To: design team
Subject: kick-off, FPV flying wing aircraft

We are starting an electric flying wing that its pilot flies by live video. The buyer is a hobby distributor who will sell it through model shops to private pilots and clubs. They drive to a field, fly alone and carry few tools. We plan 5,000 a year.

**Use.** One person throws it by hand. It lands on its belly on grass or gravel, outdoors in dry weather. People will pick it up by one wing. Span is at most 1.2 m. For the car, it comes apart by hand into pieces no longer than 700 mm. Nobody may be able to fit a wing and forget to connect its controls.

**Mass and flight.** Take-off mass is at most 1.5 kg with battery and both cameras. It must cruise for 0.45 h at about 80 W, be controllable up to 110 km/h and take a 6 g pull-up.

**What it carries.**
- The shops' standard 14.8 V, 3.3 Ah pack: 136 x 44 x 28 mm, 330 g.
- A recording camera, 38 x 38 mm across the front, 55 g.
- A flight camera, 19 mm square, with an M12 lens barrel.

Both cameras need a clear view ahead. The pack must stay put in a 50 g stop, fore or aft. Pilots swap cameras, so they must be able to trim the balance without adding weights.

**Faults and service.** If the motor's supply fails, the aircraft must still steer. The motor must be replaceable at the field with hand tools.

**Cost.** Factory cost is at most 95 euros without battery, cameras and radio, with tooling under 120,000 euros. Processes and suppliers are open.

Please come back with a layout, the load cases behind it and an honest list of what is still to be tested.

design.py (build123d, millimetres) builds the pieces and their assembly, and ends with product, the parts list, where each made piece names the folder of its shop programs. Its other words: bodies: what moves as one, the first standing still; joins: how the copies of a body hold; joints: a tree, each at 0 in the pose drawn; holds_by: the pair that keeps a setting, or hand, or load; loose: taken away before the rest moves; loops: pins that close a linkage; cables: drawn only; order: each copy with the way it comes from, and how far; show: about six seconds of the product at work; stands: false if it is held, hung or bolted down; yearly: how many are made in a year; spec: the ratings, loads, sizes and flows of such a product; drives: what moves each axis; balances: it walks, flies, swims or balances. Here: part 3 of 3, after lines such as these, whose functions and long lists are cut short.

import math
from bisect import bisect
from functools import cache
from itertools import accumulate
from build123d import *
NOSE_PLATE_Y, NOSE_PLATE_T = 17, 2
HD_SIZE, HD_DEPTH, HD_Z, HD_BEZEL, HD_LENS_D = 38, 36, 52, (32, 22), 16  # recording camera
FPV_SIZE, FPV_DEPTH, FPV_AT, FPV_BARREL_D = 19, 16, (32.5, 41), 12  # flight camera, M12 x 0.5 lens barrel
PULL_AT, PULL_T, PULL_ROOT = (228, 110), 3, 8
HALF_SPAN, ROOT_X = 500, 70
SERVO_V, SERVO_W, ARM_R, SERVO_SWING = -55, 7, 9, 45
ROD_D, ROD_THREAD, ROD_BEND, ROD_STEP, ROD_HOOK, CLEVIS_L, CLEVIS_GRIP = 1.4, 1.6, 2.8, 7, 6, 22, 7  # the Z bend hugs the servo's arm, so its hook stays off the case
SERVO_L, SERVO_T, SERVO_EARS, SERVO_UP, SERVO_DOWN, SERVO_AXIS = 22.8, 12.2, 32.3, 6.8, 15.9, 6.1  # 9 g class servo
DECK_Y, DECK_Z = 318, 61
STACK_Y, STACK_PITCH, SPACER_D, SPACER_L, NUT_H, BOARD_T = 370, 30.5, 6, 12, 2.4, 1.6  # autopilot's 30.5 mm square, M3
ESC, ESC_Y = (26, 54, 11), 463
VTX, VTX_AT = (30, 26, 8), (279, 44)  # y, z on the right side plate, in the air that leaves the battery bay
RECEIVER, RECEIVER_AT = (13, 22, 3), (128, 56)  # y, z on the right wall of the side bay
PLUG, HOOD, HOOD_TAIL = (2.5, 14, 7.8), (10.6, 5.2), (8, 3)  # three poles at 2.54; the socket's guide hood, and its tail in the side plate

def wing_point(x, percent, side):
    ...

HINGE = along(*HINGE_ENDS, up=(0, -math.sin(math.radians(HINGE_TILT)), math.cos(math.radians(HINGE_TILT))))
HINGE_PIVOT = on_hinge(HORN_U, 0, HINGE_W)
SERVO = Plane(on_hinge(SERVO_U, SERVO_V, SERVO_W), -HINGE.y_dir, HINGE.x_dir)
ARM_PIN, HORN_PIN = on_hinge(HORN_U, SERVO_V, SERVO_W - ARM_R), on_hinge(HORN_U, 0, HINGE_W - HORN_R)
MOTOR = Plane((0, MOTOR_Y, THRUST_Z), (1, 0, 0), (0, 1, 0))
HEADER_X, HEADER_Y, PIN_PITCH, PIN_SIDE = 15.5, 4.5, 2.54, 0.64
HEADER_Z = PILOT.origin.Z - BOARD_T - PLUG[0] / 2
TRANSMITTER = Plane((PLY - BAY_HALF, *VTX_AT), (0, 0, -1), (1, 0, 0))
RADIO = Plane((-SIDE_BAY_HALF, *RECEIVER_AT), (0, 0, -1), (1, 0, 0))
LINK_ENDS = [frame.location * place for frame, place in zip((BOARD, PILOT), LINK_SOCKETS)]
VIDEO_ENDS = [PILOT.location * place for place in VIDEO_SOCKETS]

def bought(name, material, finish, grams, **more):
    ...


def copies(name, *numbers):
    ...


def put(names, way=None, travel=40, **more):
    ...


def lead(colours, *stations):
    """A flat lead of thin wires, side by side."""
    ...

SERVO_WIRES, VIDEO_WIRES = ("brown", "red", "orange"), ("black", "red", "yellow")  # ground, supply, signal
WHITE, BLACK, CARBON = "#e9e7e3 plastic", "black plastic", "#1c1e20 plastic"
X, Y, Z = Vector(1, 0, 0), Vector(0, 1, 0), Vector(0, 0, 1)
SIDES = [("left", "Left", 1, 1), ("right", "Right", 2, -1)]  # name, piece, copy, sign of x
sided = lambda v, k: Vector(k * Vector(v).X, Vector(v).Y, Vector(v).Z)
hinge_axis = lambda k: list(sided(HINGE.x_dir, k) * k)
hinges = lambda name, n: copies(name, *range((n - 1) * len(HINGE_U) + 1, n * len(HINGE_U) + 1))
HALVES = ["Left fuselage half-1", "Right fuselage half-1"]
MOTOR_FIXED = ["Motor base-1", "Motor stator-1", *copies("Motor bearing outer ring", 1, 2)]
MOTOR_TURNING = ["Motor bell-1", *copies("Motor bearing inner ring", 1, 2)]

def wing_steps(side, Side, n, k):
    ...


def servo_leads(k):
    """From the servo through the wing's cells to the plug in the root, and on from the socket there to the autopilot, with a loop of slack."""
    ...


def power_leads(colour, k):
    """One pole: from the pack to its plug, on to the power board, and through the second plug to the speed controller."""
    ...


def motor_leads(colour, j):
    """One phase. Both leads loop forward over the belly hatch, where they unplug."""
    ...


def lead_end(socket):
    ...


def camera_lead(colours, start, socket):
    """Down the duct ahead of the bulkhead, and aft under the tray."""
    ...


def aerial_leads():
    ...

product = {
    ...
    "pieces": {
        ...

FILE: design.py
        "Receiver": bought("radio receiver 2.4 GHz for two aerials, 5 V 0.5 W", "FR4", BLACK, 2),
        "Receiver aerial": bought("whip aerial 2.4 GHz on a coaxial lead", "PA6", BLACK, 0.3),
        "Autopilot": bought("flight controller 30.5 mm with gyro, accelerometer, barometer, current input and 5 V 3 A regulator, 7 to 26 V, 1 W", "FR4", "#1f4f9a plastic", 10),
        "Link socket": bought("JST GH socket, 6 poles, side entry, 1 A a pole", "PA6", "white plastic", 0.2),
        "Link plug": bought("JST GH plug, 6 poles, 1 A a pole", "PA6", "white plastic", 0.1),
        "Video plug": bought("JST GH plug, 3 poles, 1 A a pole", "PA6", "white plastic", 0.1),
        "Stack screw": {"bought": "ISO7045 M3x25"},
        "Stud nut": {"bought": "ISO4032 M3"},
        "Stack spacer": bought("nylon spacer 6 x 3.2 x 12", "PA6", "white plastic", 0.3),
        "Stack nut": {"bought": "ISO10511 M3"},
        "Servo plug": bought("servo lead plug, 3 poles, 2.54 mm, 3 A", "PA6", BLACK, 0.4),
        "Servo socket": bought("servo extension socket with guide hood, 3 poles, 2.54 mm, 3 A", "PA6", BLACK, 1),
    },
    "bodies": {
        "frame": HALVES,  # with the wings and the belly hatch, which come off by hand but have no joints here
        "propeller": [*MOTOR_TURNING, "Propeller-1", "Propeller washer-1", "Propeller nut-1"],
        "canopy": ["Canopy-1", "Canopy pull-1", "Inlet plate-1", *copies("Magnet", 5, 6, 7, 8)],
        **{f"{side} arm": [f"Servo output-{n}"] for side, _, n, _ in SIDES},
        **{f"{side} pushrod": [f"Pushrod-{n}", f"Clevis-{n}", f"Clevis lock nut-{n}"] for side, _, n, _ in SIDES},
        **{f"{side} elevon": [f"{Side} elevon-1", f"Horn-{n}", f"Elevon stiffener-{n}", *hinges("Hinge eye", n)] for side, Side, n, _ in SIDES},
    },
    "joins": [
        [*HALVES, "glue"],
        *[[name, half, "glue"] for half in HALVES for name in ("Fin-1", "Nose plate-1", "Motor mount-1", "Battery tray-1", "Video aerial-1", *copies("Magnet", 9, 10))],
        *[[name, "Canopy-1", "glue"] for name in ("Canopy pull-1", "Inlet plate-1", *copies("Magnet", 5, 6, 7, 8))],
        *[[f"Magnet-{n}", "Belly hatch-1", "glue"] for n in (11, 12)], *[[f"Magnet-{n}", f"Magnet-{n - 2}", "magnet"] for n in (11, 12)],
        *[[name, "Deck-1", "glue"] for name in ("Motor mount-1", "Speed controller-1", *copies("Side plate", 1, 2))],
        ["Video transmitter-1", "Side plate-2", "glue"], ["Receiver-1", "Right fuselage half-1", "glue"],
        *[[name, "Battery tray-1", "glue"] for name in ("Battery pad-1", *copies("Side plate", 1, 2))], ["Bulkhead-1", "Battery tray-1", "rests"],
        ["Link socket-1", "Power board-1", "solder"],
        *[[f"{camera} lens-1", f"{camera}-1", "glue"] for camera in ("Recording camera", "Flight camera")],
        *[["Recording camera-1", half, "snap"] for half in HALVES], *[[f"Tee nut-{n}", "Motor mount-1", "glue"] for n in (1, 2)],
        *[[f"Stack screw-{n}", "Deck-1", "glue"] for n in (1, 2, 3, 4)],  # their heads, so that they stay as studs
        *[[strap, name, "tie"] for strap in copies("Battery strap", 1, 2) for name in ("Battery-1", "Battery tray-1")],  # drawn tight and shut by hook and loop
        *[[f"Supply plug-{n}", f"Supply socket-{n}", "press"] for n in (1, 2)], *[[f"Motor lead plug-{n}", f"Motor lead socket-{n}", "press"] for n in (1, 2, 3)],
        *[[name, "Autopilot-1", "press"] for name in (*copies("Servo plug", 3, 4, 5, 6), *copies("Video plug", 1, 2, 3), "Link plug-2")], ["Link plug-1", "Link socket-1", "press"],
        *[join for _, Side, n, _ in SIDES for join in (
            *([name, f"{Side} fuselage half-1", "glue"] for name in (f"Side plate-{n}", f"Strake-{n}", f"Latch catch-{n}", f"Receiver aerial-{n}", *copies("Magnet", n, n + 2))),
            *([name, f"{Side} wing-1", "glue"] for name in (
                f"Root rib-{n}", f"Joiner sleeve-{n}", f"{Side} spar cover-1", f"Rear pin-{n}", f"Wing stiffener-{n}", f"Wing latch-{n}", f"Servo case-{n}", f"Servo plug-{n}",
                f"{Side} tip plate-1", f"{Side} edge guard-1", *hinges("Hinge fork", n), *copies("Fence", n, n + 2))),
            *([name, f"{Side} elevon-1", "glue"] for name in (f"Horn-{n}", f"Elevon stiffener-{n}", *hinges("Hinge eye", n))),
            [f"Servo plug-{n}", f"Root rib-{n}", "glue"], [f"Servo socket-{n}", f"Side plate-{n}", "glue"],
            [f"Fence-{n + 4}", "Fin-1", "glue"], [f"Wing latch-{n}", f"Latch catch-{n}", "snap"], [f"Servo socket-{n}", f"Servo plug-{n}", "press"])],
    ],
    "joints": [
        {"name": "propeller", "type": "hinge", "on": "frame", "moves": "propeller", "at": list(MOTOR.origin), "axis": [0, -1, 0]},  # clockwise, seen from behind: its drag tightens the left-hand nut
        # Four pairs of magnets round its rim hold the canopy with 36 N; one pair is named for all
        {"name": "canopy", "type": "slide", "on": "frame", "moves": "canopy", "at": [0, *PULL_AT], "axis": [0, 0, 1], "range": [0, 60], "loose": True, "holds_by": copies("Magnet", 1, 5)},
        *[joint for side, _, n, k in SIDES for joint in (
            {"name": f"{side} servo", "type": "hinge", "on": "frame", "moves": f"{side} arm", "at": list(sided(SERVO.from_local_coords((0, 0, SERVO_UP + 2)), k)), "axis": hinge_axis(k), "range": [-SERVO_SWING, SERVO_SWING]},
            {"name": f"{side} pushrod", "type": "hinge", "on": f"{side} arm", "moves": f"{side} pushrod", "at": list(sided(ARM_PIN - HINGE.x_dir * ROD_STEP / 2, k)), "axis": hinge_axis(k)},
            {"name": f"{side} elevon", "type": "hinge", "on": "frame", "moves": f"{side} elevon", "at": list(sided(HINGE_PIVOT, k)), "axis": hinge_axis(k)})],
    ],
    "loops": [{"between": [f"{side} pushrod", f"{side} elevon"], "at": list(sided(HORN_PIN, k)), "axis": hinge_axis(k)} for side, _, _, k in SIDES],
    "drives": [
        {"joint": "propeller", "by": ["Motor stator-1", "Motor bell-1"], "rated": 0.18, "peak": 0.29, "speed": 19200 * 6, "brake": False},  # unloaded; about 14300 rpm at 40 A
        *[{"joint": f"{side} servo", "by": [f"Servo case-{n}", f"Servo output-{n}"], "rated": 0.07, "peak": 0.21, "speed": 600, "brake": False} for side, _, n, _ in SIDES],
    ],
    # Pack rail, 14.8 V (16.8 V full), 38 A: battery - XT60, whose plug is the only switch - the power board's shunt, on 14 AWG.
    # Motor rail, 36 A: the shunt - 40 A fuse - second XT60 - speed controller; from there three 16 AWG leads with bullet plugs go to the motor.
    # On a full pack this motor and propeller would draw 49 A at rest. The autopilot reads the shunt and holds the throttle to 36 A (13600 rpm, 0.26 N m, 17 N).
    # Auxiliary rail, 14.8 V, 1.3 A: the shunt - 2 A fuse and filter - link lead - autopilot and video transmitter. It is tapped ahead of the motor's fuse,
    # so the aircraft still steers and glides with that fuse open. The link also carries the pack's voltage, divided by 11, and its current, 50 mV an ampere.
    # Servo rail, 5 V, 3 A: the autopilot's regulator - both servos (0.8 A each, stalled), receiver and both cameras. The speed controller's own regulator is left unwired.
    # The motor has no encoder or brake, and stops when the radio signal is lost or the pack runs low. Each servo holds its own potentiometer and driver.
    "cables": [
        *power_leads("red", 1), *power_leads("black", -1), *servo_leads(1), *servo_leads(-1),
        *motor_leads("black", -1), *motor_leads("yellow", 0), *motor_leads("red", 1), *aerial_leads(),
        *lead(SERVO_WIRES[::2], ((10, ESC_Y - ESC[1] / 2, DECK_Z - 9), -Y), ((22, 428, 47), (1, -0.3, -0.3)), ((36, 410, 44), -Y), ((37, STACK_Y + 13, HEADER_Z), -Y), ((HEADER_X + PLUG[1], STACK_Y + HEADER_Y, HEADER_Z), -X)),
        *lead(SERVO_WIRES, (RADIO.from_local_coords((-3, RECEIVER[1] / 2, 1.5)), Y), ((-49, 165, 66), Y), ((-48, 225, 68), Y), ((-38, 262, 68), Y), ((-37, 290, 66), Y), ((-38.5, 335, 39), (0, 1, -0.2)),
              ((-39.5, STACK_Y - 8, 37), Y), ((-HEADER_X - PLUG[1], STACK_Y + HEADER_Y, HEADER_Z), X)),
        *lead(("yellow", "red", "red", "black", "black", "white"), (lead_end(LINK_ENDS[0]), -X), ((-33, STACK_Y + 11, 53), Y), ((-29, STACK_Y + 27, 48), (0.6, 1, -0.3)), ((-15, STACK_Y + 33, 43), X), (lead_end(LINK_ENDS[1]), -Y)),
        *camera_lead(VIDEO_WIRES, (FPV_AT[0], NOSE_PLATE_Y + NOSE_PLATE_T + FPV_DEPTH, FPV_AT[1] + 0.5), VIDEO_ENDS[0]),
        *camera_lead(VIDEO_WIRES[:2], (-12, NOSE_PLATE_Y + NOSE_PLATE_T + HD_DEPTH, FPV_AT[1] + 0.5), VIDEO_ENDS[1]),
        *lead(VIDEO_WIRES, (TRANSMITTER.from_local_coords((6, VTX[1] / 2, 3)), Y), ((-22, 320, 40), (0.8, 1, 0)), (lead_end(VIDEO_ENDS[2]), Y)),
    ],
    "order": [  # all that has a lead or a strap goes in while the fuselage is open
        {"group": "motor", "steps": [put("Motor plate-1"), put(MOTOR_FIXED + MOTOR_TURNING, Y), put(copies("Motor washer", 1, 2, 3, 4), -Y), put(copies("Motor screw with thread lock", 1, 2, 3, 4), -Y)]},
        {"group": "motor mount", "steps": [put("Motor mount-1"), put(copies("Tee nut", 1, 2), -Y)]},
        *[{"group": f"phase {n}", "steps": [put(f"Motor lead socket-{n}"), put(f"Motor lead plug-{n}", -X, 10)]} for n in (1, 2, 3)],
        {"group": "controller plug", "steps": [put("Supply socket-2"), put("Supply plug-2", -X, 10)]},
        {"group": "pack plug", "steps": [put("Supply socket-1"), put("Supply plug-1", -X, 10)]},
        {"group": "power board", "steps": [put("Power board-1"), put("Link socket-1", -Z)]},  # its two pigtails are soldered on the bench
        {"group": "tray", "steps": [put("Battery tray-1"), put("Battery pad-1", Z), put(copies("Battery strap", 1, 2), in_place="threaded")]},
        {"group": "plywood frame", "steps": [
            put("Deck-1"), put(copies("Stack screw", 1, 2, 3, 4), Z), put(copies("Stud nut", 1, 2, 3, 4), -Z), put("@power board", -Z),
            put(copies("Stack spacer", 1, 2, 3, 4), -Z), put("Autopilot-1", -Z), put(copies("Stack nut", 1, 2, 3, 4), -Z), put("Speed controller-1", -Z),
            put("Link plug-1", -X), put("Link plug-2", Y, 10), put(copies("Video plug", 1, 2, 3), -Y), put("@motor mount", Y),
            put("Side plate-2", -X), put("@tray", X, 100), put("Side plate-1", X), put("Video transmitter-1", X, 20),
            *(step for _, _, n, k in SIDES for step in (put(f"Servo socket-{n}", X * k), put(copies("Servo plug", 2 * n + 1, 2 * n + 2), path=[[8 * k, 0, 0], [0, 0, -40]]))),
            put("@motor", Y, 60), put(copies("Motor screw with thread lock", 5, 6), Y)]},
        {"group": "nose", "steps": [put("Nose plate-1"), put(["Flight camera-1", "Flight camera lens-1"], Y), put("Lens lock ring-1", -Y)]},
        {"group": "canopy", "steps": [put("Canopy-1"), put(["Canopy pull-1", "Inlet plate-1"], Z), put(copies("Magnet", 5, 6, 7, 8), -Z)]},
        {"group": "belly hatch", "steps": [put("Belly hatch-1"), put(copies("Magnet", 11, 12), Z)]},
        {"group": "left half", "steps": [put("Left fuselage half-1"), put("Receiver aerial-1", -X, 70)]},
        *[step for side in SIDES for step in wing_steps(*side)],
        put("Right fuselage half-1"), put(["Receiver-1", "Receiver aerial-2"], X, 70), put("@plywood frame", X, 100), put("@nose", X, 60), put("Video aerial-1", X),

        *[put(f"@{name}", -Z, 50) for name in ("phase 1", "phase 2", "phase 3", "controller plug")], put("@left half", X, 80),
        put("Fin-1", Z), put(copies("Magnet", 1, 2, 3, 4), Z), put(copies("Magnet", 9, 10), -Z),
        *[put([f"Strake-{n}", f"Fence-{n + 4}", f"Latch catch-{n}"], X * k) for _, _, n, k in SIDES],
        put(["Recording camera-1", "Recording camera lens-1"], path=[[0, 66, 0], [0, 0, 100]]), put("Bulkhead-1", Z, 90), put("Joiner tube-1", X, 400),
        *[put(f"@{side} wing", X * k, 260) for side, _, _, k in SIDES],
        put("Battery-1", Z, 110), put("@pack plug", Z, 60),
        put("@belly hatch", -Z), put("@canopy", Z, 60), put("Propeller-1", Y), put("Propeller washer-1", Y), put("Propeller nut-1", Y),
    ],
    "show": [
        {"move": {"propeller": 720 * (k + 1), "left servo": left * SERVO_SWING, "right servo": right * SERVO_SWING}, "seconds": 1, "steady": True}
        for k, (left, right) in enumerate(((0, 0), (1, 1), (-1, -1), (1, -1), (-1, 1), (0, 0)))],
    "balances": True,
    "stands": False,  # it is held for the run-up and thrown; with no landing gear, it rests on its belly with the blades level
    "spec": {"size": [2 * HALF_SPAN, 600, None], "grams": 1500, "volts": 14.8, "watts": 80, "run_hours": 0.45, "use": "outdoor",
             # full thrust; each wing's lift in a 6 g pull; each elevon's air load at 110 km/h
             "loads": [{"on": "Motor base-1", "newtons": 19, "way": [0, -1, 0]},
                       *[{"on": f"{Side} wing-1", "newtons": 45, "way": [0, 0, 1], "at": list(sided(wing_point(265, 25, -1), k))} for _, Side, _, k in SIDES],
                       *[{"joint": f"{side} elevon", "newton_metres": 0.08} for side, *_ in SIDES]],
             "work": [{"drive": f"{side} servo", "by": "motor", "out": f"{side} elevon", "travel": 40, "newtons": 150, "rated": 210} for side, *_ in SIDES]},
}
